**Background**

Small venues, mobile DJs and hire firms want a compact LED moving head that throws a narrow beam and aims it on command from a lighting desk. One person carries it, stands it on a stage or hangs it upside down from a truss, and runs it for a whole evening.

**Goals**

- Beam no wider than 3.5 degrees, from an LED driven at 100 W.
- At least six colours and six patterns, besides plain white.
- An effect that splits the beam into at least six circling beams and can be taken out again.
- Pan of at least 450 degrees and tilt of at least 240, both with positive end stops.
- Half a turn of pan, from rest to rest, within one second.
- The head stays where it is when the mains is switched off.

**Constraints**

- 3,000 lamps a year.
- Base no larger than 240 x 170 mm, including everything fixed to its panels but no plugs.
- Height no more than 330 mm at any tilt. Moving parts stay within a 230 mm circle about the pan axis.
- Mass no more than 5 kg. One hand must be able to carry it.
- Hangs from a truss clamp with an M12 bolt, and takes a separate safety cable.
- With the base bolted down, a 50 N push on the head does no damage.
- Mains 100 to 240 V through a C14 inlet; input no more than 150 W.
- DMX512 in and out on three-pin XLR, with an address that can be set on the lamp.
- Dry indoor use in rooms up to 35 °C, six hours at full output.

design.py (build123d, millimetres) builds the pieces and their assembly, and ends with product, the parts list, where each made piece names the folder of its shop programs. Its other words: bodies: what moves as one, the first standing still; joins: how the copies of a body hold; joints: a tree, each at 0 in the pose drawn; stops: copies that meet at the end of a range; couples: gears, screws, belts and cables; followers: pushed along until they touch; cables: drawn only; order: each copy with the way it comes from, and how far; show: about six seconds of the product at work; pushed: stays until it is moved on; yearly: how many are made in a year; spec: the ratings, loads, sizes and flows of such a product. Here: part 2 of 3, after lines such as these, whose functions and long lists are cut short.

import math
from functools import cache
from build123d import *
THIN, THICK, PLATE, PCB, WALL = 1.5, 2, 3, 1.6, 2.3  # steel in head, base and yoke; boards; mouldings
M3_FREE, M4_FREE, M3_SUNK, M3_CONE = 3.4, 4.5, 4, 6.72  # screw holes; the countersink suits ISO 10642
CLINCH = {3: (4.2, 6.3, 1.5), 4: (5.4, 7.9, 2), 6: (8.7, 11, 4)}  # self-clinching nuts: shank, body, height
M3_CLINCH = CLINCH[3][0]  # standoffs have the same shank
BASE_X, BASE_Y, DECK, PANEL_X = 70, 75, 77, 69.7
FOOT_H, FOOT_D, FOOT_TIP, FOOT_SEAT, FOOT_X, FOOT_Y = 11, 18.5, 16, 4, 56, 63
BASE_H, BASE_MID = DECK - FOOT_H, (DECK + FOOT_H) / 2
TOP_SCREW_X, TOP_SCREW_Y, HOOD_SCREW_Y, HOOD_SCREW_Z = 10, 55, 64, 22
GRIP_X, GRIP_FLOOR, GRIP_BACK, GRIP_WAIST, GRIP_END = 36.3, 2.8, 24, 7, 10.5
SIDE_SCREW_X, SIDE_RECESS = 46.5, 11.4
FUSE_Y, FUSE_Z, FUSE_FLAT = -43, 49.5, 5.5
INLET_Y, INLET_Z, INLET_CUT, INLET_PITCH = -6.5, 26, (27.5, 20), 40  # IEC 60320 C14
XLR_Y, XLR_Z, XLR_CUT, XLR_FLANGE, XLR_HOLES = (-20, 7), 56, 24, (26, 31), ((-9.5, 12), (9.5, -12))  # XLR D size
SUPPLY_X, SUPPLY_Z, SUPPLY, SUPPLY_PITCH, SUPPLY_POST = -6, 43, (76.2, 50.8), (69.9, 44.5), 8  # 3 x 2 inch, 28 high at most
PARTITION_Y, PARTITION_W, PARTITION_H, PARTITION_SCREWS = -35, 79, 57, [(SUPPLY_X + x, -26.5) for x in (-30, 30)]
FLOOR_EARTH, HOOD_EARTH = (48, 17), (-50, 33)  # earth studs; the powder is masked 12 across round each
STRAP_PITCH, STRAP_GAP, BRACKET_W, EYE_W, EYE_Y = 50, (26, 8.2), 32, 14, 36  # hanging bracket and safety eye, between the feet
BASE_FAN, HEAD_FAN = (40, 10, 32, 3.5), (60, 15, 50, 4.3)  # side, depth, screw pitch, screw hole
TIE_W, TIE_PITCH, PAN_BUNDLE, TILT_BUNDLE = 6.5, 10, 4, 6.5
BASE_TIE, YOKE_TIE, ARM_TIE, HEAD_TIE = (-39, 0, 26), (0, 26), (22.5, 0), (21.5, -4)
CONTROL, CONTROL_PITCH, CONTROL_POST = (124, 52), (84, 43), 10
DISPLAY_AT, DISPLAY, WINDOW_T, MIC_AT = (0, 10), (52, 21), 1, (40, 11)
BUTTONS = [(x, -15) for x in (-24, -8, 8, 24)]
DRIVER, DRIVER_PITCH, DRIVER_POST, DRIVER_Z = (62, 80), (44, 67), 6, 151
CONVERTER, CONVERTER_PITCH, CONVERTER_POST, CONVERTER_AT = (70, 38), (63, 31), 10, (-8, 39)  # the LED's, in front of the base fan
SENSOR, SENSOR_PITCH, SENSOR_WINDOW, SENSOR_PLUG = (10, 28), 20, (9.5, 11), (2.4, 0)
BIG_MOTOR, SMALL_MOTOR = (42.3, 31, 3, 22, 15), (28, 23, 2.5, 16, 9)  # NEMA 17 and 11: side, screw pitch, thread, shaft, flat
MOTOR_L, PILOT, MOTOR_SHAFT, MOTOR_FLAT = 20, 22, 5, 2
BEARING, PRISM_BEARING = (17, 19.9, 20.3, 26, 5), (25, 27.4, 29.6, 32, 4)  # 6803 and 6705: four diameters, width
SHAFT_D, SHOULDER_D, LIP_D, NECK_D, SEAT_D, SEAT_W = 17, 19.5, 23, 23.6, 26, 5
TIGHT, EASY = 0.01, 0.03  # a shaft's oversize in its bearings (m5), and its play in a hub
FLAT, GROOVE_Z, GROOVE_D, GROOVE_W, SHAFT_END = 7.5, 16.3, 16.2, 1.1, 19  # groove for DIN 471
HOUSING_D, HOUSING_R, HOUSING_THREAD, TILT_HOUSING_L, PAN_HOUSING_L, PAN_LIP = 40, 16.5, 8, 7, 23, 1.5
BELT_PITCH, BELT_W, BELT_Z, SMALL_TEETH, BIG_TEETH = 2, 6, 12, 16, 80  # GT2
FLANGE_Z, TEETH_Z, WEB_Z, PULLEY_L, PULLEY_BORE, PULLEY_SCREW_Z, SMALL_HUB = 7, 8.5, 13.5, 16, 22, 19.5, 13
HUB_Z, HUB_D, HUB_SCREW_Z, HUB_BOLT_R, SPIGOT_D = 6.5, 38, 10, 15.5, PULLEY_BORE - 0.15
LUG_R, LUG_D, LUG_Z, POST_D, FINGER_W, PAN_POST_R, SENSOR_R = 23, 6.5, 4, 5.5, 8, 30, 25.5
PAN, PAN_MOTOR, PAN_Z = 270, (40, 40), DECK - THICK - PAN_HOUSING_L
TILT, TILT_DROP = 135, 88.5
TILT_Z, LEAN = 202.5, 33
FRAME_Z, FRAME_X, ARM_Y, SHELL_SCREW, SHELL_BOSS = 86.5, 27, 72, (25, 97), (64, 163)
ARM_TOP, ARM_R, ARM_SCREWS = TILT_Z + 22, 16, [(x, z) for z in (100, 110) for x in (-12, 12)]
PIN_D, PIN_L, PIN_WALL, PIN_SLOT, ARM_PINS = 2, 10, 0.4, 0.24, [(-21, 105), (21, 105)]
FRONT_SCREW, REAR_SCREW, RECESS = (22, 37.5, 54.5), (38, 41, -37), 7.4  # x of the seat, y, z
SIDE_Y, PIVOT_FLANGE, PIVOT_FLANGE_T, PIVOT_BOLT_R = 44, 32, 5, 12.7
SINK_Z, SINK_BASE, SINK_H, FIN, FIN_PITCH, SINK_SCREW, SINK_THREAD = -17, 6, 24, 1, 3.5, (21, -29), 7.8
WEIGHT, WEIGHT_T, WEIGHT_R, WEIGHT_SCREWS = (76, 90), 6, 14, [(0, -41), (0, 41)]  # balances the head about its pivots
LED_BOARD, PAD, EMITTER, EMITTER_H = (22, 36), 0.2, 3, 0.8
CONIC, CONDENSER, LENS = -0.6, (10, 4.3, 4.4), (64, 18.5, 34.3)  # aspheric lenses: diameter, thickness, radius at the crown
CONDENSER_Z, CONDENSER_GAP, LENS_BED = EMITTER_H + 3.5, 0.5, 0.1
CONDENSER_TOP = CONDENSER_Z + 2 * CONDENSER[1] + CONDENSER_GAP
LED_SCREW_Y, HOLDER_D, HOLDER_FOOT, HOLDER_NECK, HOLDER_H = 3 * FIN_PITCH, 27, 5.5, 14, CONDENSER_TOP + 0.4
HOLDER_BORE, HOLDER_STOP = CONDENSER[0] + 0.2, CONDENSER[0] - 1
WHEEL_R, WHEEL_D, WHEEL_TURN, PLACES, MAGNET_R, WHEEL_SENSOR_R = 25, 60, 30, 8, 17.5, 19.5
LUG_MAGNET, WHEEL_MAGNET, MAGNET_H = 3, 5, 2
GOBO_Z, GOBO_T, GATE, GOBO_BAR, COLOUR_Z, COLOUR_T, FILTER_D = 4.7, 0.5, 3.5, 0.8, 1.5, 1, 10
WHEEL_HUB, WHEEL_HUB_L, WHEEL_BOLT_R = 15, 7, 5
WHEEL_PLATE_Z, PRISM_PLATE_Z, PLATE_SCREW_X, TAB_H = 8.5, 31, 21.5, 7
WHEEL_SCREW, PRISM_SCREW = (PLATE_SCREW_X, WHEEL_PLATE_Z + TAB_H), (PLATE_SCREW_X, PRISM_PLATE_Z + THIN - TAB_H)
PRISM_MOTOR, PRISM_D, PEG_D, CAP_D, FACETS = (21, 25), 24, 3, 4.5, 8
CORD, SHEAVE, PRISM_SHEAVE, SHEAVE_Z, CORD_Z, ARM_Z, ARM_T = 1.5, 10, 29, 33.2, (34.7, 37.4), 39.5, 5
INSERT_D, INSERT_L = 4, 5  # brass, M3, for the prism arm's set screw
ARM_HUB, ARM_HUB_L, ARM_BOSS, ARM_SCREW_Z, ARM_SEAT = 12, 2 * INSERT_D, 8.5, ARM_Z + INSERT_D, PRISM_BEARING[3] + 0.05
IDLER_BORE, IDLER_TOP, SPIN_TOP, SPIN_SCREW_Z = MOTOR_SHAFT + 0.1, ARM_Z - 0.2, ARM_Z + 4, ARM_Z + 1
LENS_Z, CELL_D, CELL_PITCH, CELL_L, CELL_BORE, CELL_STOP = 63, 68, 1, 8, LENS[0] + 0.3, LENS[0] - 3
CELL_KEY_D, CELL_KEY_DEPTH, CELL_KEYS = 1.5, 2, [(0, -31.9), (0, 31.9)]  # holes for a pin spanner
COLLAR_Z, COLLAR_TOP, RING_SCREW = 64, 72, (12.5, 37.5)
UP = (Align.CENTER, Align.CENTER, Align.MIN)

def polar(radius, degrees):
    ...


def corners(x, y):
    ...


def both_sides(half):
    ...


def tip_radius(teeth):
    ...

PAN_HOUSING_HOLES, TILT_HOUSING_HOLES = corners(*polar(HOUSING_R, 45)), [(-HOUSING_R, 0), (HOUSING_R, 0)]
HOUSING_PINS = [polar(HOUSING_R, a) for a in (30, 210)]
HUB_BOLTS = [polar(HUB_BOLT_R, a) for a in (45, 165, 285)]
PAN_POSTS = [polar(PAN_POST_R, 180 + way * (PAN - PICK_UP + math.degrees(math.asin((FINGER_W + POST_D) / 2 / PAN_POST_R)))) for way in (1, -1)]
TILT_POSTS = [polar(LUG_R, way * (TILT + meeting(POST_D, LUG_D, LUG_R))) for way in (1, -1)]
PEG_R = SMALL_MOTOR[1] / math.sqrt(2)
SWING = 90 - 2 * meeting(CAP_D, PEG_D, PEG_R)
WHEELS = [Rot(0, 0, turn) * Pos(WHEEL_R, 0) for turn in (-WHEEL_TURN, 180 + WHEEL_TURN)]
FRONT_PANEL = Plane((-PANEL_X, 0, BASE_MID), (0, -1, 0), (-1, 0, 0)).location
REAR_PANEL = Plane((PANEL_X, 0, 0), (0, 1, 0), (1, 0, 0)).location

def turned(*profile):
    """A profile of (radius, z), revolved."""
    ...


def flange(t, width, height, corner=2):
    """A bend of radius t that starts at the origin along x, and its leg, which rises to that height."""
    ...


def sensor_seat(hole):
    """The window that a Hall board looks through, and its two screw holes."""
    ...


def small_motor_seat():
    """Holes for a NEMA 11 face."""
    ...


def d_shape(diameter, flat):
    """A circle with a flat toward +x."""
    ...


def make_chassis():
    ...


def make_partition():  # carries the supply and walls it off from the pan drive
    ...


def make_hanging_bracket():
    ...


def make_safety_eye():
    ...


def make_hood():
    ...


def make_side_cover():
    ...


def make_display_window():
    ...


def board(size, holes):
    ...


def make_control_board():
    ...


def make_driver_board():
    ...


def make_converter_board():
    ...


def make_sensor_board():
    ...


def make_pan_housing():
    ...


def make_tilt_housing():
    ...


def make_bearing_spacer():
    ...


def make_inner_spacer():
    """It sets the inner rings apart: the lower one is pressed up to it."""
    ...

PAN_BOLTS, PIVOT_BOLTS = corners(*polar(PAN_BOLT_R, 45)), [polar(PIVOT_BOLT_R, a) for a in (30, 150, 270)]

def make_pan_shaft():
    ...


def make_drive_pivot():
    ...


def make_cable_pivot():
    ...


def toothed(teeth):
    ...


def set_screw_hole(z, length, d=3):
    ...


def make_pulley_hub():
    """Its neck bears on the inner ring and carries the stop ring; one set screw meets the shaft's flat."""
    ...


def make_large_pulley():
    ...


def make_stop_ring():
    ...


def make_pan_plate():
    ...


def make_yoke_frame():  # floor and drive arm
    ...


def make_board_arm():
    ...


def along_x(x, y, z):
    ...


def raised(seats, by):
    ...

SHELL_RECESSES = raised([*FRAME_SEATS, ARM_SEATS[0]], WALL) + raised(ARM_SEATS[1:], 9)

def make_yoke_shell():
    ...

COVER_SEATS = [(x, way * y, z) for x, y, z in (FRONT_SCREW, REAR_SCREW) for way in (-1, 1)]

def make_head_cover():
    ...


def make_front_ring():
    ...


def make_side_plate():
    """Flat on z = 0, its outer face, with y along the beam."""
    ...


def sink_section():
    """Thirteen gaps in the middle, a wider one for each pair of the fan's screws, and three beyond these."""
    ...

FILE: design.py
# Tapped M3: mouth and direction
SINK_HOLES = [((x, y, 0), (0, 0, -1)) for x, y in [*corners(HEAD_FAN[2] / 2, HEAD_FAN[2] / 2), (0, -LED_SCREW_Y), (0, LED_SCREW_Y)]]

SINK_HOLES += [((x, y, SINK_SCREW[1] - SINK_Z), (0, -y / SIDE_Y, 0)) for x, y in corners(SINK_SCREW[0], SIDE_Y)]
SINK_HOLES += [((x, y, REAR_SCREW[2] - SINK_Z), (-x / REAR_SCREW[0], 0, 0)) for x, y in corners(*REAR_SCREW[:2])]
SINK_HOLES += [((x, y, -SINK_H), (0, 0, 1)) for x, y in WEIGHT_SCREWS]


def make_heat_sink():
    with BuildPart() as sink:
        with BuildSketch(Plane.YZ):
            add(sink_section())
        extrude(amount=REAR_SCREW[0], both=True)
        for mouth, way in SINK_HOLES:
            with Locations(Plane(mouth, z_dir=way)):
                Cylinder(1.5, SINK_THREAD, align=UP, mode=Mode.SUBTRACT)
    return sink.part


def make_balance_weight():
    """It frames the fan, and closes the tips of the fins so that the air runs to their ends."""
    with BuildPart() as weight:
        with BuildSketch():
            RectangleRounded(*WEIGHT, WEIGHT_R)
            RectangleRounded(HEAD_FAN[0] + 1, HEAD_FAN[0] + 1, 5, mode=Mode.SUBTRACT)
            with Locations(*WEIGHT_SCREWS):
                Circle(M3_FREE / 2, mode=Mode.SUBTRACT)
        extrude(amount=WEIGHT_T)
    return weight.part


def seat_depth(glass, stop):
    """From a lens's flat face to the shoulder of that bore, on which its dome is bedded."""
    _, thickness, crown = glass
    return round(thickness - (stop / 2) ** 2 / (crown + math.sqrt(crown**2 - (1 + CONIC) * (stop / 2) ** 2)) + LENS_BED, 2)


HOLDER_SEATS = CONDENSER_Z + seat_depth(CONDENSER, HOLDER_STOP), CONDENSER_TOP - seat_depth(CONDENSER, HOLDER_STOP)
CELL_SEAT = seat_depth(LENS, CELL_STOP)


def make_condenser_holder():
    """Black inside: it takes up the light that the gate can't use, and passes the heat to the sink."""
    with BuildPart() as holder:
        Cylinder(HOLDER_D / 2, HOLDER_FOOT, align=UP)
        Cylinder(HOLDER_NECK / 2, HOLDER_H, align=UP)
        Hole(HOLDER_STOP / 2)
        with Locations((0, 0, HOLDER_SEATS[0] - HOLDER_H), (0, 0, HOLDER_SEATS[1])):
            Cylinder(HOLDER_BORE / 2, HOLDER_H, align=UP, mode=Mode.SUBTRACT)
        with GridLocations(0, 2 * LED_SCREW_Y, 1, 2):
            Hole(M3_FREE / 2)
    return holder.part


def make_lens_cell():
    with BuildPart() as cell:
        Cylinder(CELL_D / 2, CELL_L, align=UP)
        Cylinder(CELL_BORE / 2, CELL_SEAT, align=UP, mode=Mode.SUBTRACT)
        Hole(CELL_STOP / 2)
        with Locations(*[(x, y, CELL_L) for x, y in CELL_KEYS]):
            Hole(CELL_KEY_D / 2, CELL_KEY_DEPTH)
    return cell.part


def plate_tabs(places, width):
    """The tabs toward +y by which a cross plate is screwed to a side plate."""
    with BuildPart() as tabs:
        with Locations(*[Location((x, SIDE_Y - 2 * THIN, 0), 90) for x in places]):
            add(flange(THIN, width, TAB_H + 4.5))
        with BuildSketch(Plane.XZ), Locations(*both_sides([(PLATE_SCREW_X, TAB_H)])):
            Circle(M3_CLINCH / 2)
        extrude(amount=-SIDE_Y, mode=Mode.SUBTRACT)
    return tabs.part


def make_wheel_plate():
    """It spans both side plates; the harness passes between its two legs."""
    edge, x = SIDE_Y - 2 * THIN, PLATE_SCREW_X
    with BuildPart() as plate:
        with BuildSketch() as flat:
            Polygon(*both_sides([(9, 15), (x - 6.5, 24), (x - 6.5, edge), (x + 6.5, edge), (x + 6.5, 22), (53, -16), (40, -39), (x + 8, -edge)]), align=None)
            fillet(flat.vertices().filter_by(lambda v: abs(v.Y) < edge - 1), 2)
            Circle(GATE + 2, mode=Mode.SUBTRACT)
            with Locations(*WHEELS):
                add(small_motor_seat(), mode=Mode.SUBTRACT)
                with Locations((WHEEL_SENSOR_R, 0)):
                    add(sensor_seat(M3_CLINCH), mode=Mode.SUBTRACT)
        extrude(amount=THIN)
        with PolarLocations(0, 2):
            add(plate_tabs((-x, x), 10))
    return plate.part


def make_prism_plate():
    """Flat on z = 0, its front face, with z toward the tail."""
    with BuildPart() as plate:
        with BuildSketch() as flat:
            Polygon(*both_sides([(PRISM_MOTOR[0] + 15, PRISM_MOTOR[1] - 15.5), (PRISM_MOTOR[0] + 15, SIDE_Y - 2 * THIN)]), align=None)
            Circle(13.5, mode=Mode.SUBTRACT)
            fillet(flat.vertices(), 2)
            with Locations(*both_sides([PRISM_MOTOR])):
                add(small_motor_seat(), mode=Mode.SUBTRACT)
        extrude(amount=THIN)
        add(plate_tabs([0], 2 * PLATE_SCREW_X + 10))
    return plate.part


def make_wheel_hub():
    with BuildPart() as hub:
        Cylinder(WHEEL_HUB / 2, WHEEL_HUB_L, align=UP)
        chamfer(hub.edges().sort_by(Axis.Z)[-1], 0.3)
        Hole(MOTOR_SHAFT / 2)
        with GridLocations(0, 2 * WHEEL_BOLT_R, 1, 2):
            Hole(1)
        add(set_screw_hole(WHEEL_HUB_L / 2, WHEEL_HUB), mode=Mode.SUBTRACT)
    return hub.part


def wheel_blank():
    """The open place lies toward -x, and the home magnet nearly opposite."""
    with BuildSketch() as blank:
        Circle(WHEEL_D / 2)
        Circle(MOTOR_SHAFT / 2 + 0.1, mode=Mode.SUBTRACT)
        with GridLocations(0, 2 * WHEEL_BOLT_R, 1, 2):
            Circle(1.1, mode=Mode.SUBTRACT)
        with PolarLocations(MAGNET_R, 1, 180 / PLACES):
            Circle(WHEEL_MAGNET / 2 + 0.1, mode=Mode.SUBTRACT)
        with PolarLocations(13.5, 4, 45 + 180 / PLACES):
            Circle(4, mode=Mode.SUBTRACT)
    return blank.sketch


WHEEL_PLACES = [Rot(0, 0, 180 + k * 360 / PLACES) * Pos(WHEEL_R, 0) for k in range(PLACES)]


def make_colour_wheel():
    with BuildPart() as wheel:
        with BuildSketch():
            add(wheel_blank())
            with Locations(*WHEEL_PLACES):
                Circle(FILTER_D / 2 - 1, mode=Mode.SUBTRACT)
        extrude(amount=COLOUR_T)
    return wheel.part


def make_gobo_wheel():
    with BuildPart() as wheel:
        with BuildSketch():
            add(wheel_blank())
            with Locations(WHEEL_PLACES[0]):  # open
                Circle(GATE / 2, mode=Mode.SUBTRACT)
            with Locations(WHEEL_PLACES[1]):  # pin spot
                Circle(GATE / 4, mode=Mode.SUBTRACT)
            with Locations(WHEEL_PLACES[2]):  # bar
                SlotOverall(GATE, GOBO_BAR, mode=Mode.SUBTRACT)
            with Locations(WHEEL_PLACES[3]):  # triangle
                RegularPolygon(GATE / 2, 3, mode=Mode.SUBTRACT)
            with Locations(WHEEL_PLACES[4]):  # square
                RegularPolygon(GATE / 2, 4, mode=Mode.SUBTRACT)
            with Locations(WHEEL_PLACES[5]), PolarLocations(0, 2, 0, 180):  # cross
                SlotOverall(GATE, GOBO_BAR, mode=Mode.SUBTRACT)
            with Locations(WHEEL_PLACES[6]), PolarLocations(GATE / 3, 3):  # three dots
                Circle(GATE / 6, mode=Mode.SUBTRACT)
            with Locations(WHEEL_PLACES[7]), GridLocations(0, 2 * GOBO_BAR, 1, 2):  # two bars
                SlotOverall(0.8 * GATE, GOBO_BAR, mode=Mode.SUBTRACT)
        extrude(amount=GOBO_T)
    return wheel.part


def cord_groove(pitch_d, z):
    return [(pitch_d / 2 + 1, z - 1), ((pitch_d - CORD) / 2, z - 1), ((pitch_d - CORD) / 2, z + 1), (pitch_d / 2 + 1, z + 1)]


def sheave(bore, top, cords):
    return turned((bore / 2, SHEAVE_Z), (SHEAVE / 2 + 1, SHEAVE_Z), *[p for z in cords for p in cord_groove(SHEAVE, z)], (SHEAVE / 2 + 1, top), (bore / 2, top))


def make_prism_idler():
    return sheave(IDLER_BORE, IDLER_TOP, CORD_Z)


def make_spin_pulley():
    with BuildPart() as pulley:
        add(sheave(MOTOR_SHAFT, SPIN_TOP, CORD_Z[:1]))
        add(set_screw_hole(SPIN_SCREW_Z, SHEAVE), mode=Mode.SUBTRACT)
    return pulley.part


PRISM_Z, PRISM_FRONT, PRISM_SEAT = CORD_Z[1] - 2, ARM_Z + PRISM_BEARING[4], (PRISM_BEARING[0] - EASY) / 2
HOLDER_OUTSIDE = [(PRISM_SEAT - 0.3, PRISM_FRONT), (PRISM_SEAT, PRISM_FRONT - 0.3), (PRISM_SEAT, ARM_Z), (PRISM_SEAT + 1, ARM_Z), (PRISM_SEAT + 1, ARM_Z - 0.4), (PRISM_SHEAVE / 2 + 1, ARM_Z - 0.4)]
HOLDER_POCKET = [(PRISM_D / 2 + 0.1, PRISM_Z), (PRISM_D / 2 + 0.1, PRISM_Z + 2), (PRISM_D / 2 - 1, PRISM_Z + 2)]


def make_prism_holder():
    return turned(*HOLDER_OUTSIDE, *cord_groove(PRISM_SHEAVE, CORD_Z[1])[::-1], (PRISM_SHEAVE / 2 + 1, PRISM_Z), *HOLDER_POCKET, (PRISM_D / 2 - 1, PRISM_FRONT))

def moulded_prism_arm(seat):
    """About its motor's shaft, with the prism in the beam."""
    eye, peg = (-PRISM_MOTOR[0], -PRISM_MOTOR[1]), polar(PEG_R, -SWING / 2)
    with BuildPart() as arm:
        with BuildSketch(Plane.XY.offset(ARM_Z)):
            SlotCenterPoint((eye[0] / 4, eye[1] / 4), (eye[0] / 2, eye[1] / 2), 11)
            SlotCenterPoint((peg[0] / 2, peg[1] / 2), peg, 6)
        extrude(amount=2.5)
        with BuildSketch(Plane.XY.offset(ARM_Z)):  # boss for the set screw's insert
            Rectangle(ARM_BOSS, 2 * INSERT_D + 0.2, align=(Align.MIN, Align.CENTER))
        extrude(amount=ARM_HUB_L, taper=0.7)
        with Locations((0, 0, ARM_Z)):
            Cone(ARM_HUB / 2, ARM_HUB / 2 - 0.1, ARM_HUB_L, align=UP)
            with Locations(eye):
                Cone(PRISM_BEARING[3] / 2 + 2.2, PRISM_BEARING[3] / 2 + 2.1, ARM_T, align=UP)
                Cylinder(seat / 2, PRISM_BEARING[4], align=UP, mode=Mode.SUBTRACT)
                Hole(PRISM_BEARING[3] / 2 - 0.8)
        with Locations((*peg, SHEAVE_Z)):
            Cone(PEG_D / 2 - 0.02, PEG_D / 2 + 0.05, ARM_Z - SHEAVE_Z, align=UP)
        with BuildSketch(Plane.XY.offset(ARM_Z)):
            add(d_shape(MOTOR_SHAFT + 0.15, MOTOR_FLAT + 0.1))
        extrude(amount=ARM_HUB_L, mode=Mode.SUBTRACT)
        add(set_screw_hole(ARM_SCREW_Z, ARM_BOSS, INSERT_D), mode=Mode.SUBTRACT)
    return arm.part


def make_prism_arm():
    return moulded_prism_arm(ARM_SEAT)


# ---------------------------------------------------------------- bought parts

def recess(top, d):
    """A screw head's cross recess."""
    with BuildPart() as cross:
        with Locations((0, 0, top)), PolarLocations(0, 2, 0, 180):
            Box(d, d / 5, d * 0.8)
    return cross.part


@cache
def pan_screw(d, length):
    head, high = {2: (4, 1.6), 2.9: (5.5, 2.4), 3: (5.6, 2.4), 4: (8, 3.1)}[d]
    return turned((0, -length), (d / 2, -length), (d / 2, 0), (head / 2, 0), (head / 2, 0.45 * high), (0.3 * head, high), (0, high)) - recess(high, d)


def sunk_screw(length):
    return turned((0, -length), (1.5, -length), (1.5, 1.5 - M3_CONE / 2), (M3_CONE / 2, 0), (0, 0)) - recess(0, 3)


def cap_screw(d, head, length):
    return turned((0, -length), (d / 2, -length), (d / 2, 0), (head / 2, 0), (head / 2, d), (0, d))


def tube(bore, outside, length):
    return turned((bore / 2, 0), (outside / 2, 0), (outside / 2, length), (bore / 2, length))


def cable_tie(sheet, bundle):
    """Through two holes of a sheet under z = 0, round wires that run along y."""
    with BuildPart() as tie:
        with BuildSketch(Plane.XZ), Locations((0, (bundle - sheet) / 2)):
            RectangleRounded(TIE_W + 2, bundle + sheet + 2, 1.4)
            RectangleRounded(TIE_W, bundle + sheet, 0.4, mode=Mode.SUBTRACT)
        extrude(amount=1.25, both=True)
        with Locations((0, 0, bundle)):
            Box(5, 4.7, 3.6, align=UP)
    return tie.part


def grub_screw(d, length):
    return Cylinder(d / 2, length, align=(Align.CENTER, Align.CENTER, Align.MAX))


def make_spring_pin():
    with BuildPart() as pin:
        with Locations((0, 0, -PIN_L)):
            Cylinder(PIN_D / 2, PIN_L, align=UP)
            chamfer(pin.edges().filter_by(GeomType.CIRCLE), 0.45, PIN_WALL / 2)
            Hole(PIN_D / 2 - PIN_WALL)
            Box(PIN_SLOT, PIN_D, PIN_L, align=(Align.CENTER, Align.MAX, Align.MIN), mode=Mode.SUBTRACT)
    return pin.part


def make_insert():
    return turned((1.5, 0), (INSERT_D / 2, 0), (INSERT_D / 2, -INSERT_L), (1.5, -INSERT_L))


def clinch_nut(d):
    shank, body, high = CLINCH[d]
    return turned((d / 2, -0.9), (shank / 2, -0.9), (shank / 2, 0), (body / 2, 0), (body / 2, high), (d / 2, high))


def nut(d, flats, high):
    with BuildPart() as part:
        with BuildSketch():
            RegularPolygon(flats / 2, 6, major_radius=False)
            Circle(d / 2, mode=Mode.SUBTRACT)
        extrude(amount=high)
    return part.part


def make_circlip():
    with BuildPart() as clip:
        with BuildSketch():
            with Locations((-0.5, 0)):
                Circle(GROOVE_D / 2 + 1.8)
            with Locations((GROOVE_D / 2 + 1.3, 0)), GridLocations(0, 6.7, 1, 2):  # lugs for the pliers
                Circle(1.9)
                Circle(0.85, mode=Mode.SUBTRACT)
            Circle(GROOVE_D / 2, mode=Mode.SUBTRACT)
            Rectangle(SHAFT_D, 3.3, align=(Align.MIN, Align.CENTER), mode=Mode.SUBTRACT)
        extrude(amount=1)
    return clip.part


def make_foot():
    return turned((1.65, 0), (FOOT_D / 2, 0), (FOOT_TIP / 2 + 0.1, 1 - FOOT_H), (FOOT_TIP / 2 - 0.9, -FOOT_H), (3.6, -FOOT_H), (3.6, -FOOT_SEAT), (1.65, -FOOT_SEAT))


def motor_body(side, pitch, thread, *_):
    with BuildPart() as body:
        Box(side, side, MOTOR_L, align=(Align.CENTER, Align.CENTER, Align.MAX))
        chamfer(body.edges().filter_by(Axis.Z), side / 10)
        Cylinder(PILOT / 2, 2, align=UP)
        with Locations((0, 0, -4)):
            Cylinder(MOTOR_SHAFT / 2 + 0.05, 6, align=UP, mode=Mode.SUBTRACT)
        with GridLocations(pitch, pitch, 2, 2):
            Hole(thread / 2, 1.5 * thread)
    return body.part


def motor_shaft(side, pitch, thread, length, flat):
    with BuildPart() as part:
        with Locations((0, 0, -3.9)):
            Cylinder(MOTOR_SHAFT / 2, length + 3.9 - flat, align=UP)
        with BuildSketch(Plane.XY.offset(length - flat)):
            add(d_shape(MOTOR_SHAFT, MOTOR_FLAT))
        extrude(amount=flat)
    return part.part


def make_small_pulley():
    with BuildPart() as pulley:
        with BuildSketch(Plane.XY.offset(TEETH_Z)):
            add(toothed(SMALL_TEETH))
        extrude(amount=BELT_W + 1)
        with Locations((0, 0, TEETH_Z - 1)):
            Cylinder(SMALL_HUB / 2, 1, align=UP)
        with Locations((0, 0, TEETH_Z + BELT_W + 1)):
            Cylinder(SMALL_HUB / 2, 7, align=UP)
        Hole(MOTOR_SHAFT / 2)
        with PolarLocations(0, 2, 0, 180):
            add(set_screw_hole(PULLEY_SCREW_Z, SMALL_HUB), mode=Mode.SUBTRACT)
    return pulley.part


def belt_outline(span, r1, r2):
    a = math.degrees(math.acos((r1 - r2) / span))
    (x1, y1), (x2, y2) = polar(r1, a), polar(r2, a)
    with BuildLine() as loop:
        Line((x1, y1), (span + x2, y2))
        ThreePointArc((span + x2, y2), (span + r2, 0), (span + x2, -y2))
        Line((span + x2, -y2), (x1, -y1))
        ThreePointArc((x1, -y1), (-r1, 0), (x1, y1))
    return loop.wire()


def toothed_belt(span):
    back, land = (belt_outline(span, tip_radius(BIG_TEETH) + h, tip_radius(SMALL_TEETH) + h) for h in (0.65, 0))
    return extrude(Face(back, [land]), amount=BELT_W / 2, both=True)


def round_belt(span, d1, d2):
    path = belt_outline(span, d1 / 2, d2 / 2)
    return sweep(Plane(path @ 0, z_dir=path % 0) * Circle(CORD / 2), path)


def fan_frame(side, depth, pitch, hole):
    with BuildPart() as frame:
        with BuildSketch():
            RectangleRounded(side, side, (side - pitch) / 2)
            Circle(side / 2 - 1.5, mode=Mode.SUBTRACT)
            with GridLocations(pitch, pitch, 2, 2):
                Circle(hole / 2, mode=Mode.SUBTRACT)
        extrude(amount=depth)
        Cylinder(side / 4, 2, align=UP)
        with PolarLocations(0, 2, 0, 180):
            Box(side - 1, 3, 2, align=UP)
    return frame.part


def fan_rotor(side, depth, *_):
    with BuildPart() as rotor:
        with Locations((0, 0, depth / 2 + 1)):
            Cylinder(side / 4, depth - 2.4)
            with PolarLocations(side * 0.33, 7):
                Box(side * 0.21, depth - 1, 0.8, rotation=(40, 0, 0))
    return rotor.part


INLET_TABS = {"live": (-7, -2), "neutral": (7, -2), "earth": (0, 2)}  # IEC 60320 C14: from outside, with earth on top, live is on the left


def make_inlet():
    with BuildPart() as inlet:
        with BuildSketch():
            RectangleRounded(31, 24, 2)
            SlotOverall(INLET_PITCH + 10, 12)
        extrude(amount=3)
        with BuildSketch():
            RectangleRounded(INLET_CUT[0] - 0.4, INLET_CUT[1] - 0.4, 2.3)
        extrude(amount=-16)
        with BuildSketch(Plane.XY.offset(3)):
            Polygon(*both_sides([(12.3, -8.3), (12.3, 3.3), (7.3, 8.3)]), align=None)
        extrude(amount=-16.5, dir=(0, 0, 1), mode=Mode.SUBTRACT)
        with Locations(*[(x, y, -24) for x, y in INLET_TABS.values()]):
            Box(0.8, 4.8, 8, align=UP)
        with Locations(*[(x, y, -16) for x, y in INLET_TABS.values()]):  # pins
            Box(2, 4, 17, align=UP)
        with Locations((-INLET_PITCH / 2, 0, 3), (INLET_PITCH / 2, 0, 3)):
            CounterSinkHole(M3_FREE / 2, M3_CONE / 2, 3, 90)
    return inlet.part


def make_inlet_boot():
    """Drawn as it is bought: it stretches over the inlet's body."""
    with BuildPart() as boot:
        with BuildSketch(Plane.XY.offset(-3)):
            RectangleRounded(INLET_CUT[0] + 1.6, INLET_CUT[1] + 1.6, 3.3)
        extrude(amount=-27)
        with BuildSketch(Plane.XY.offset(-3)):
            RectangleRounded(INLET_CUT[0] - 1.5, INLET_CUT[1] - 1.5, 1.8)
        extrude(amount=-26, mode=Mode.SUBTRACT)
        with BuildSketch():  # its neck holds the three wires together
            SlotOverall(20, 9)
        extrude(amount=-30, mode=Mode.SUBTRACT)
    return boot.part


def make_fuse_boot():
    return turned((5.7, -5.5), (7, -5.5), (7, -29), (5.5, -32), (4.2, -32), (5.7, -29))


def make_socket_frame():
    with BuildPart() as frame:
        with BuildSketch():
            RectangleRounded(*XLR_FLANGE, 2)
            Circle(XLR_CUT / 2, mode=Mode.SUBTRACT)
            with Locations(*XLR_HOLES):
                Circle(1.5, mode=Mode.SUBTRACT)
        extrude(amount=-PLATE)
    return frame.part


def xlr(male):
    with BuildPart() as socket:
        with BuildSketch():
            RectangleRounded(*XLR_FLANGE, 3.5)
            with Locations(*XLR_HOLES):
                Circle(1.6, mode=Mode.SUBTRACT)
        extrude(amount=2)
        add(turned((0, 0), (XLR_CUT / 2 - 0.2, 0), (XLR_CUT / 2 - 0.2, -5), (10.5, -5), (10.5, -18), (0, -18)))
        with Locations((0, 0, -13)):
            add(turned((0 if male else 7.9, 0), (9.6, 0), (9.6, 16), (0 if male else 7.9, 16)), mode=Mode.SUBTRACT)
            with PolarLocations(4, 3, 180, 270):
                Cylinder(1.2, 16 - 3 * male, align=UP, mode=Mode.ADD if male else Mode.SUBTRACT)
        with Locations((0, 0, -20)), PolarLocations(4, 3, 180, 270):  # solder cups
            Cylinder(1.2, 6)
    return socket.part


def make_fuse_holder():
    with BuildPart() as holder:
        add(turned((0, -28), (1, -28), (1, -23), (5, -23), (5, -10), (6, -10), (6, 0), (7.5, 0), (7.5, 1.5), (6.2, 1.5), (6.1, 9.3), (5.5, 9.9), (0, 9.9)))
        with Locations((FUSE_FLAT + 1, 0, -5)):  # a flat keeps it from turning
            Box(2, 12, 10, mode=Mode.SUBTRACT)
        with Locations((0, -5, -22)):  # side tag
            Box(2.8, 0.8, 12)
        with Locations((0, 0, 9.9)):  # coin slot
            Box(1.2, 8, 2, mode=Mode.SUBTRACT)
    return holder.part


def make_supply():
    with BuildPart() as supply:
        add(board(SUPPLY, corners(SUPPLY_PITCH[0] / 2, SUPPLY_PITCH[1] / 2)))
        with Locations((-6, -3, PCB)):  # transformer
            Box(22, 26, 23, align=UP)
        with Locations((16, 4, PCB)):  # capacitors
            Cylinder(8, 22, align=UP)
        with Locations((-23, -9, PCB), (-23, 5, PCB)):
            Cylinder(4.5, 17, align=UP)
        with Locations((0, -22, PCB)):  # heat spreader
            Box(54, 3, 22, align=UP)
        with Locations((SUPPLY[0] / 2 - 4, 0, PCB), (4 - SUPPLY[0] / 2, 0, PCB)):  # mains and output terminals
            Box(6, 20, 8, align=UP)
    return supply.part


def make_menu_key():
    with BuildPart() as key:
        Box(6, 6, 3.5, align=UP)
        Cylinder(1.75, 12, align=UP)
        with GridLocations(0, 4.5, 1, 2):
            Box(9, 0.7, 0.3, align=UP)
    return key.part


def make_earth_tag():
    with BuildPart() as tag:
        add(tube(4.3, 8, 0.75))
        with Locations((5, 0, 0)):
            Box(4, 3, 0.75, align=UP)
        with Locations(along_x(6.5, 0, 2.1)):
            Cylinder(2.1, 10, align=UP)
    return tag.part


def make_thermal_pad():
    with BuildPart() as pad:
        Box(*LED_BOARD, PAD, align=UP)
        with GridLocations(0, 2 * LED_SCREW_Y, 1, 2):
            Hole(M3_FREE / 2)
    return pad.part


def make_led():
    with BuildPart() as led:
        Box(*LED_BOARD, PCB, align=UP)
        add(tube(8, CONDENSER[0], PCB + 1))  # this rim centres the condenser holder
        Box(EMITTER, EMITTER, PCB + EMITTER_H, align=UP)
        with GridLocations(0, 2 * LED_SCREW_Y, 1, 2):
            Hole(M3_FREE / 2)
    return led.part


def lens(diameter, thickness, crown):
    """Flat on z = 0; its dome is part of an ellipsoid."""
    along, wide = crown / (1 + CONIC), crown / math.sqrt(1 + CONIC)
    with BuildPart() as glass:
        with BuildSketch(Plane.XZ):
            with Locations((0, thickness - along)):
                Ellipse(wide, along)
            Rectangle(diameter / 2, 2 * thickness, align=Align.MIN, mode=Mode.INTERSECT)
        revolve(axis=Axis.Z)
    return glass.part


def make_prism():
    with BuildPart() as prism:
        with BuildSketch(Plane.XY.offset(2)):
            RegularPolygon(PRISM_D / 2 - 1.1, FACETS)
        with BuildSketch(Plane.XY.offset(5.5)):
            RegularPolygon(0.3, FACETS)
        loft(ruled=True)
        Cylinder(PRISM_D / 2, 2, align=UP)
    return prism.part


# ---------------------------------------------------------------- places

FLIP = Rot(180, 0, 0)
HEAD = Pos(0, 0, TILT_Z) * Rot(0, -LEAN, 0)
HALVES = [Rot(0, 0, 0), Rot(0, 0, 180)]
SIDES = [half * Pos(0, -BASE_Y, BASE_MID) * Rot(90, 0, 0) for half in HALVES]
ARMS = [half * Pos(0, -ARM_Y, TILT_Z) * Rot(90, 0, 0) for half in HALVES]
PIVOTS = [HEAD * half * Pos(0, -ARM_Y, 0) * Rot(90, 0, 0) for half in HALVES]
SIDE_PLATES = [HEAD * half * Plane((0, -SIDE_Y - THIN, 0), (-1, 0, 0), (0, 1, 0)).location for half in HALVES]
PAN_DRIVE = Pos(0, 0, PAN_Z) * FLIP
AXES = [PAN_DRIVE, PIVOTS[0]]
BEARINGS = [PAN_DRIVE * Pos(0, 0, PAN_LIP - PAN_HOUSING_L), *[at * Pos(0, 0, -SEAT_W) for at in (PAN_DRIVE, *ARMS)]]
BIG_MOTORS = [Pos(*PAN_MOTOR, PAN_Z) * FLIP, ARMS[0] * Pos(0, -TILT_DROP)]
WHEEL_MOTORS = [HEAD * wheel * Pos(0, 0, WHEEL_PLATE_Z + THIN) * FLIP for wheel in WHEELS]
SWING_AT, SPIN_AT = (HEAD * Pos(way * PRISM_MOTOR[0], PRISM_MOTOR[1]) for way in (1, -1))
SMALL_MOTORS = [*WHEEL_MOTORS, SWING_AT * Pos(0, 0, PRISM_PLATE_Z), SPIN_AT * Pos(0, 0, PRISM_PLATE_Z)]
COLOUR_AT, GOBO_AT = HEAD * WHEELS[0] * Pos(0, 0, COLOUR_Z), HEAD * WHEELS[1] * Pos(0, 0, GOBO_Z)
SENSORS = [PAN_DRIVE * Pos(SENSOR_R, 0, -PCB), ARMS[0] * Rot(0, 0, -90) * Pos(SENSOR_R, 0, -PCB), *[at * Pos(WHEEL_SENSOR_R, 0, -PCB) for at in WHEEL_MOTORS]]
SINK_AT, FANS = HEAD * Pos(0, 0, SINK_Z), [Pos(0, BASE_Y - THICK, BASE_MID) * Rot(90, 0, 0), HEAD * Pos(0, 0, SINK_Z - SINK_H) * FLIP]
LED_AT = SINK_AT * Pos(0, 0, PAD)
CONTROL_AT = FRONT_PANEL * Pos(0, 0, -CONTROL_POST - PCB)
DRIVER_AT = Plane((0, ARM_Y + DRIVER_POST, DRIVER_Z), (-1, 0, 0), (0, 1, 0)).location
SUPPLY_BOARD = Pos(SUPPLY_X, PARTITION_Y - SUPPLY_POST, SUPPLY_Z) * Rot(90, 0, 0)
CONVERTER_BOARD = Pos(*CONVERTER_AT, FOOT_H + CONVERTER_POST)
STRAPS = [Pos(0, y, FOOT_H - THICK - STRAP_GAP[1]) for y in (0, EYE_Y)]
EARTHS = [Location((*FLOOR_EARTH, FOOT_H + THICK), 180), REAR_PANEL * Pos(*HOOD_EARTH, -THICK) * FLIP]
TAGS = [at * Pos(0, 0, 3.7) for at in EARTHS]  # each on a nut, which presses a toothed washer into the bare steel
TIES = [Plane(BASE_TIE, (0, 0, 1), (1, 0, 0)).location, Pos(*YOKE_TIE, FRAME_Z + PLATE), ARMS[1] * Location((*ARM_TIE, PLATE), 90), SIDE_PLATES[1] * Location((*HEAD_TIE, THIN), 90)]
INLET, FUSE, SOCKETS = REAR_PANEL * Pos(INLET_Y, INLET_Z), REAR_PANEL * Pos(FUSE_Y, FUSE_Z), [REAR_PANEL * Pos(y, XLR_Z) for y in XLR_Y]


def spread(place, points, z=0, part=Location()):
    """Copies of a part at points of a place."""
    return [place * Pos(x, y, z) * part for x, y in points]


def behind(screws, grip, part):
    """A nut on each screw, behind that much material."""
    return [at * Pos(0, 0, -grip) * FLIP * part for at in screws]


def across(place, z, flat, radius, length):
    """Two set screws at right angles, the first on the shaft's flat."""
    return [place * Rot(0, 0, turn) * along_x(seat + length, 0, z) for turn, seat in ((0, flat), (90, radius))]


def square(x, y=None):
    return corners(x / 2, (y or x) / 2)


def pair(x, y=0):
    return [(-x, -y), (x, y)]


if __name__ == "__main__":
    O = Location()
    side_cover, shell, head_cover, side_plate, sensor = make_side_cover(), make_yoke_shell(), make_head_cover(), make_side_plate(), make_sensor_board()
    large_pulley, small_pulley, tilt_housing, hub, foot, circlip = make_large_pulley(), make_small_pulley(), make_tilt_housing(), make_wheel_hub(), make_foot(), make_circlip()
    m3x5, m3x6, m3x8, sunk, short_sunk, post = pan_screw(3, 5), pan_screw(3, 6), pan_screw(3, 8), sunk_screw(8), sunk_screw(6), cap_screw(3, POST_D, 4)
    set_screw, clinched, lock_nut, glass, pulley_hub = grub_screw(3, 4), clinch_nut(3), nut(3, 5.5, 4), Cylinder(FILTER_D / 2, 1, align=UP), make_pulley_hub()
    inner, outer = tube(*BEARING[:2], SEAT_W), tube(*BEARING[2:4], SEAT_W)
    big_body, big_shaft, small_body, small_shaft = motor_body(*BIG_MOTOR), motor_shaft(*BIG_MOTOR), motor_body(*SMALL_MOTOR), motor_shaft(*SMALL_MOTOR)
    spring_pin, motor_screw, filters = make_spring_pin(), cap_screw(2.5, CAP_D, 4), [COLOUR_AT * at * Pos(0, 0, -1) for at in WHEEL_PLACES[1:]]
    hubs = [at * Pos(0, 0, -WHEEL_HUB_L) for at in (COLOUR_AT, GOBO_AT)]
    side_screws = [c for at in SIDES for c in spread(at, pair(SIDE_SCREW_X), GRIP_FLOOR)]
    foot_screws, top_screws = spread(O, corners(FOOT_X, FOOT_Y), FOOT_H - FOOT_SEAT, FLIP), spread(O, corners(TOP_SCREW_X, TOP_SCREW_Y), DECK)
    hood_screws = [c for half in HALVES for c in spread(half * REAR_PANEL * Pos(0, HOOD_SCREW_Z), pair(HOOD_SCREW_Y))]
    inlet_screws, socket_screws = spread(INLET, pair(INLET_PITCH / 2), 3), [c for at in SOCKETS for c in spread(at, XLR_HOLES, 2)]

    sensor_screws = [c for at in SENSORS for c in spread(at, pair(0, SENSOR_PITCH / 2), 0, FLIP)]
    plate_screws = [c for at, seat in zip([*SIDE_PLATES, SIDE_PLATES[1]], (WHEEL_SCREW, WHEEL_SCREW, PRISM_SCREW)) for c in spread(at, both_sides([seat]), 0, FLIP)]
    strap_screws = [c for at in STRAPS for c in spread(at, pair(STRAP_PITCH / 2), STRAP_GAP[1], FLIP)]
    partition_screws = spread(O, PARTITION_SCREWS, FOOT_H + 2 * THICK)
    ring_screws = spread(HEAD, corners(*RING_SCREW), COLLAR_Z + WALL)
    cover_screws = [HEAD * half * along_x(*seat) for half in HALVES for seat in raised(COVER_SEATS, WALL)]
    assembly = Compound(children=[
        O * make_chassis(),  # Chassis
        O * make_hood(),  # Hood
        *[at * side_cover for at in SIDES],  # Side cover
        *[at * pan_screw(4, 8) for at in side_screws],  # Side screw
        *behind(side_screws, GRIP_FLOOR + THICK, clinch_nut(4)),  # Side nut
        STRAPS[0] * make_hanging_bracket(),  # Hanging bracket
        STRAPS[1] * make_safety_eye(),  # Safety eye
        *[at * cap_screw(6, 10, 8) for at in strap_screws],  # Bracket screw
        *behind(strap_screws, 2 * THICK, clinch_nut(6)),  # Bracket nut
        *spread(O, corners(FOOT_X, FOOT_Y), FOOT_H, foot),  # Foot
        *[at * m3x8 for at in foot_screws],  # Foot screw
        *behind(foot_screws, FOOT_SEAT + THICK, clinched),  # Foot nut
        *[at * short_sunk for at in hood_screws],  # Hood screw
        *behind(hood_screws, 2 * THICK, clinched),  # Hood nut
        *[at * short_sunk for at in top_screws],  # Top screw
        *behind(top_screws, 2 * THICK, clinched),  # Top nut
        O * make_partition(),  # Partition
        *[at * m3x6 for at in partition_screws],  # Partition screw
        *behind(partition_screws, 2 * THICK, clinched),  # Partition nut
        SUPPLY_BOARD * make_supply(),  # Power supply
        *spread(SUPPLY_BOARD, square(*SUPPLY_PITCH), -SUPPLY_POST, tube(3, M3_CLINCH, SUPPLY_POST)),  # Supply standoff
        *spread(SUPPLY_BOARD, square(*SUPPLY_PITCH), PCB, m3x6),  # Supply screw
        CONVERTER_BOARD * make_converter_board(),  # Converter board
        *spread(CONVERTER_BOARD, square(*CONVERTER_PITCH), -CONVERTER_POST, tube(3, M3_CLINCH, CONVERTER_POST)),  # Converter standoff
        *spread(CONVERTER_BOARD, square(*CONVERTER_PITCH), PCB, m3x6),  # Converter screw
        *[at * Pos(0, 0, -THICK) * Cylinder(2, 12, align=UP) for at in EARTHS],  # Earth stud
        *[at * tube(4.3, 8, 0.5) for at in EARTHS],  # Toothed washer
        *[at * make_earth_tag() for at in TAGS],  # Earth tag
        *[at * Pos(0, 0, 0.75) * tube(4.1, 7.6, 0.9) for at in TAGS],  # Lock washer
        *[at * Pos(0, 0, z) * nut(4, 7, 3.2) for at in TAGS for z in (-3.2, 1.65)],  # Earth nut
        FANS[0] * fan_frame(*BASE_FAN),  # Base fan
        FANS[0] * fan_rotor(*BASE_FAN),  # Base fan rotor
        *spread(FANS[0], square(BASE_FAN[2]), -THICK, Cylinder(1.5, 18, align=UP)),  # Fan stud
        *spread(FANS[0], square(BASE_FAN[2]), BASE_FAN[1], lock_nut),  # Fan nut
        INLET * make_inlet(),  # Mains inlet
        *[at * sunk_screw(10) for at in inlet_screws],  # Inlet screw
        *behind(inlet_screws, 3 + THICK, lock_nut),  # Inlet nut
        INLET * make_inlet_boot(),  # Inlet boot
        FUSE * make_fuse_holder(),  # Fuse holder
        FUSE * Pos(0, 0, -THICK - 3) * nut(12, 15, 3),  # Fuse nut
        FUSE * make_fuse_boot(),  # Fuse boot
        SOCKETS[0] * xlr(True),  # DMX in
        SOCKETS[1] * xlr(False),  # DMX out
        *[at * Pos(0, 0, -THICK) * make_socket_frame() for at in SOCKETS],  # Socket frame
        *[at * m3x8 for at in socket_screws],  # Socket screw
        CONTROL_AT * make_control_board(),  # Control board
        *[c * tube(3, M3_CLINCH, CONTROL_POST) for c in spread(FRONT_PANEL, square(*CONTROL_PITCH), 0, FLIP)],  # Control standoff
        *[c * m3x6 for c in spread(CONTROL_AT, square(*CONTROL_PITCH), 0, FLIP)],  # Control screw
        *spread(CONTROL_AT, BUTTONS, PCB, make_menu_key()),  # Menu key
        FRONT_PANEL * Pos(DISPLAY_AT) * make_display_window(),  # Display window
        PAN_DRIVE * make_pan_housing(),  # Pan housing
        *spread(O, PAN_HOUSING_HOLES, DECK, sunk),  # Deck screw
        *[at * inner for at in BEARINGS],  # Inner ring
        *[at * outer for at in BEARINGS],  # Outer ring
        BEARINGS[0] * Pos(0, 0, SEAT_W) * make_bearing_spacer(),  # Bearing spacer
        BEARINGS[0] * Pos(0, 0, SEAT_W) * make_inner_spacer(),  # Inner spacer
        PAN_DRIVE * make_pan_shaft(),  # Pan shaft
        Pos(0, 0, PAN_Z) * make_pan_plate(),  # Pan plate
        *spread(PAN_DRIVE, PAN_HOUSING_HOLES, PLATE, sunk),  # Pan plate screw
        *spread(PAN_DRIVE, PAN_POSTS, PLATE, post),  # Pan post
        PAN_DRIVE * Pos(0, 0, HUB_Z - PLATE - 0.1) * make_stop_ring(),  # Stop ring
        *[at * pulley_hub for at in AXES],  # Pulley hub
        *[c * grub_screw(4, 8) for at in AXES for c in across(at, HUB_SCREW_Z, FLAT, (SHAFT_D - EASY) / 2, 8)],  # Hub screw
        *[at * large_pulley for at in AXES],  # Large pulley
        *[c for at in AXES for c in spread(at, HUB_BOLTS, PULLEY_L, m3x8)],  # Pulley screw
        *[at * Pos(0, 0, GROOVE_Z) * circlip for at in AXES],  # Circlip
        *[at * big_body for at in BIG_MOTORS],  # Drive motor
        *[at * big_shaft for at in BIG_MOTORS],  # Drive shaft
        *[c for at in BIG_MOTORS for c in spread(at, square(BIG_MOTOR[1]), PLATE, m3x6)],  # Drive screw
        *[at * small_pulley for at in BIG_MOTORS],  # Small pulley
        *[c * set_screw for at in BIG_MOTORS for c in across(at, PULLEY_SCREW_Z, MOTOR_FLAT, MOTOR_SHAFT / 2, 4)],  # Set screw
        Pos(0, 0, PAN_Z - BELT_Z) * Rot(0, 0, 45) * toothed_belt(math.hypot(*PAN_MOTOR)),  # Pan belt
        ARMS[0] * Pos(0, 0, BELT_Z) * Rot(0, 0, -90) * toothed_belt(TILT_DROP),  # Tilt belt
        *[at * sensor for at in SENSORS],  # Sensor board
        *[at * m3x5 for at in sensor_screws],  # Sensor screw
        *behind(sensor_screws[4:], PCB + THIN, clinched),  # Sensor nut
        *[at * Pos(LUG_R, 0, LUG_Z) * Cylinder(LUG_MAGNET / 2, MAGNET_H, align=UP) for at in AXES],  # Lug magnet
        O * make_yoke_frame(),  # Yoke frame
        O * make_board_arm(),  # Board arm
        *[Location((x, ARM_Y + PLATE, z), (-90, 0, 0)) * m3x6 for x, z in ARM_SCREWS],  # Frame screw
        *[Location((x, ARM_Y + PLATE, z), (-90, 0, 0)) * spring_pin for x, z in ARM_PINS],  # Frame pin
        *spread(O, PAN_BOLTS, FRAME_Z + PLATE, pan_screw(4, 10)),  # Yoke screw
        *[half * shell for half in HALVES],  # Yoke shell
        *[half * along_x(*seat) * m3x6 for half in HALVES for seat in SHELL_RECESSES[:2]],  # Shell screw
        *[half * along_x(*SHELL_RECESSES[2]) * pan_screw(2.9, 9.5) for half in HALVES],  # Arm screw
        *[at * tilt_housing for at in ARMS],  # Tilt housing
        *[c for at in ARMS for c in spread(at, TILT_HOUSING_HOLES, PLATE, sunk)],  # Housing screw
        *[c for at in ARMS for c in spread(at, HOUSING_PINS, PLATE, spring_pin)],  # Housing pin
        *spread(ARMS[0], TILT_POSTS, PLATE, post),  # Tilt post
        DRIVER_AT * make_driver_board(),  # Driver board
        *spread(DRIVER_AT, square(*DRIVER_PITCH), -DRIVER_POST, tube(3, M3_CLINCH, DRIVER_POST)),  # Driver standoff
        *spread(DRIVER_AT, square(*DRIVER_PITCH), PCB, m3x6),  # Driver screw
        PIVOTS[0] * make_drive_pivot(),  # Drive pivot
        PIVOTS[1] * make_cable_pivot(),  # Cable pivot
        *[c for at in SIDE_PLATES for c in spread(at, PIVOT_BOLTS, THIN, m3x6)],  # Pivot screw
        *[at * side_plate for at in SIDE_PLATES],  # Side plate
        *[c * m3x6 for at in SIDE_PLATES for c in spread(at, both_sides([SINK_SCREW]), 0, FLIP)],  # Sink screw
        *[at * m3x5 for at in plate_screws],  # Plate screw
        *behind(plate_screws, 2 * THIN, clinched),  # Plate nut
        SINK_AT * make_heat_sink(),  # Heat sink
        FANS[1] * fan_frame(*HEAD_FAN),  # Head fan
        FANS[1] * fan_rotor(*HEAD_FAN),  # Head fan rotor
        *spread(FANS[1], square(HEAD_FAN[2]), HEAD_FAN[1], cap_screw(3, POST_D, 40)),  # Head fan screw
        FANS[1] * make_balance_weight(),  # Balance weight
        *spread(FANS[1], WEIGHT_SCREWS, WEIGHT_T, pan_screw(3, 12)),  # Weight screw
        SINK_AT * make_thermal_pad(),  # Thermal pad
        LED_AT * make_led(),  # LED
        *[LED_AT * Pos(0, 0, PCB) * at * lens(*CONDENSER) for at in (Pos(0, 0, CONDENSER_Z), Pos(0, 0, CONDENSER_TOP) * FLIP)],  # Condenser
        LED_AT * Pos(0, 0, PCB) * make_condenser_holder(),  # Condenser holder
        *spread(LED_AT, pair(0, LED_SCREW_Y), PCB + HOLDER_FOOT, pan_screw(3, 12)),  # LED screw
        HEAD * Pos(0, 0, WHEEL_PLATE_Z) * make_wheel_plate(),  # Wheel plate
        HEAD * Pos(0, 0, PRISM_PLATE_Z + THIN) * Rot(0, 180, 0) * make_prism_plate(),  # Prism plate
        *[at * small_body for at in SMALL_MOTORS],  # Effect motor
        *[at * small_shaft for at in SMALL_MOTORS],  # Effect shaft
        *[c for at in SMALL_MOTORS for c in spread(at, square(SMALL_MOTOR[1]), THIN, motor_screw)],  # Motor screw
        *[at * hub for at in hubs],  # Wheel hub
        *[at * along_x(MOTOR_FLAT + 4, 0, WHEEL_HUB_L / 2) * set_screw for at in hubs],  # Set screw
        COLOUR_AT * make_colour_wheel(),  # Colour wheel
        GOBO_AT * make_gobo_wheel(),  # Gobo wheel
        *[c for at, t in ((COLOUR_AT, COLOUR_T), (GOBO_AT, GOBO_T)) for c in spread(at, pair(0, WHEEL_BOLT_R), t, pan_screw(2, 4))],  # Wheel screw
        *[at * Pos(*polar(MAGNET_R, 180 / PLACES), z) * Cylinder(WHEEL_MAGNET / 2, MAGNET_H, align=UP) for at, z in ((COLOUR_AT, 0), (GOBO_AT, GOBO_T - MAGNET_H))],  # Wheel magnet
        filters[0] * glass,  # Red filter
        filters[1] * glass,  # Green filter
        filters[2] * glass,  # Blue filter
        filters[3] * glass,  # Yellow filter
        filters[4] * glass,  # Orange filter
        filters[5] * glass,  # Cyan filter
        filters[6] * glass,  # Magenta filter
        SWING_AT * make_prism_arm(),  # Prism arm
        SWING_AT * along_x(ARM_BOSS - 0.1, 0, ARM_SCREW_Z) * make_insert(),  # Swing insert
        SWING_AT * make_prism_idler(),  # Prism idler
        SPIN_AT * make_spin_pulley(),  # Spin pulley
        SPIN_AT * along_x(MOTOR_FLAT + 4, 0, SPIN_SCREW_Z) * set_screw,  # Spin screw
        SWING_AT * along_x(MOTOR_FLAT + 6, 0, ARM_SCREW_Z) * grub_screw(3, 6),  # Swing screw
        SPIN_AT * Pos(0, 0, CORD_Z[0]) * round_belt(2 * PRISM_MOTOR[0], SHEAVE, SHEAVE),  # Spin belt
        HEAD * Pos(0, 0, CORD_Z[1]) * Rot(0, 0, math.degrees(math.atan2(*PRISM_MOTOR[::-1]))) * round_belt(math.hypot(*PRISM_MOTOR), PRISM_SHEAVE, SHEAVE),  # Prism belt
        HEAD * Pos(0, 0, ARM_Z) * tube(*PRISM_BEARING[:2], PRISM_BEARING[4]),  # Prism inner ring
        HEAD * Pos(0, 0, ARM_Z) * tube(*PRISM_BEARING[2:]),  # Prism outer ring
        HEAD * make_prism_holder(),  # Prism holder
        HEAD * Pos(0, 0, PRISM_Z) * make_prism(),  # Prism

        HEAD * Pos(0, 0, LENS_Z) * lens(*LENS),  # Front lens
        HEAD * Pos(0, 0, LENS_Z) * make_lens_cell(),  # Lens cell
        HEAD * make_front_ring(),  # Front ring
        *[at * m3x6 for at in ring_screws],  # Ring screw
        *behind(ring_screws, WALL + THIN, clinched),  # Ring nut
        *[HEAD * half * head_cover for half in HALVES],  # Head cover
        *[at * m3x6 for at in cover_screws],  # Cover screw
        *behind(cover_screws[:2] + cover_screws[4:6], WALL + THIN, clinched),  # Cover nut
        TIES[0] * cable_tie(PLATE, PAN_BUNDLE),  # Base tie
        TIES[1] * cable_tie(PLATE, PAN_BUNDLE),  # Yoke tie
        TIES[2] * cable_tie(PLATE, TILT_BUNDLE),  # Arm tie
        TIES[3] * cable_tie(THIN, TILT_BUNDLE),  # Head tie
    ])


# ---------------------------------------------------------------- the product

def made(name, material, finish):
    return {"folder": name.lower().replace(" ", "_"), "material": material, "finish": finish}


def bought(name, material, finish, grams, **more):
    return {"bought": name, "material": material, "finish": finish, "grams": grams, **more}


def thread(d, pitch, start, end, male=False):
    return {"male": male, "d": d, "pitch": pitch, "from": start, "to": end}


def motor_threads(side, pitch, d, *_):
    return [thread(d, 0.5 if d == 3 else 0.45, (x, y, 0), (x, y, -1.5 * d)) for x, y in square(pitch)]


BLACK, PAINT, ZINC = "#26262b plastic", "#26262b paint", "zinc steel"
DRIVE_MOTOR, EFFECT_MOTOR = "pancake stepper motor NEMA 17, 20 long, D shaft 5 x 22, 1 A, 0.14 N m, with socket", "pancake stepper motor NEMA 11, 20 long, D shaft 5 x 16, 0.4 A, 0.02 N m, with socket"
SMALL_FAN, LARGE_FAN, THIN_BEARING = "high-speed axial fan 40 x 40 x 10, 24 V 1.5 W, 17 m3/h", "high-speed axial fan 60 x 60 x 15, 24 V 3 W, 42 m3/h", "ball bearing 6705, 25 x 32 x 4"
MADE = {
    ("ABS V0", BLACK): {"Side cover": 2, "Yoke shell": 2},
    ("PC-ABS V0", BLACK): {"Head cover": 2, "Front ring": 1},
    ("PA6-GF30", "ivory plastic"): {"Large pulley": 2, "Prism arm": 1},
    ("mild steel S235", PAINT): {"Chassis": 1, "Hood": 1, "Hanging bracket": 1, "Safety eye": 1},
    ("mild steel S235", ZINC): {"Pan plate": 1, "Stop ring": 1, "Yoke frame": 1, "Board arm": 1, "Partition": 1, "Balance weight": 1},
    ("steel DC01", "blackened steel"): {"Side plate": 2, "Wheel plate": 1, "Prism plate": 1},
    ("aluminium 6061-T6", "aluminium"): {"Pan housing": 1, "Bearing spacer": 1, "Inner spacer": 1, "Pan shaft": 1, "Pulley hub": 2, "Tilt housing": 2, "Drive pivot": 1, "Cable pivot": 1, "Wheel hub": 2, "Spin pulley": 1, "Prism holder": 1},
    ("aluminium 6061-T6", "black anodised aluminium"): {"Condenser holder": 1, "Lens cell": 1},
    ("aluminium 6063-T6", "aluminium"): {"Heat sink": 1},
    ("aluminium 5052-H32", "aluminium"): {"Colour wheel": 1},
    ("stainless steel 304", "stainless steel"): {"Gobo wheel": 1},
    ("acetal (POM)", "ivory plastic"): {"Prism idler": 1},
    ("acrylic", "dark red plastic"): {"Display window": 1},
    ("FR4", "green circuit board"): {"Control board": 1, "Driver board": 1, "Converter board": 1, "Sensor board": 4},
}
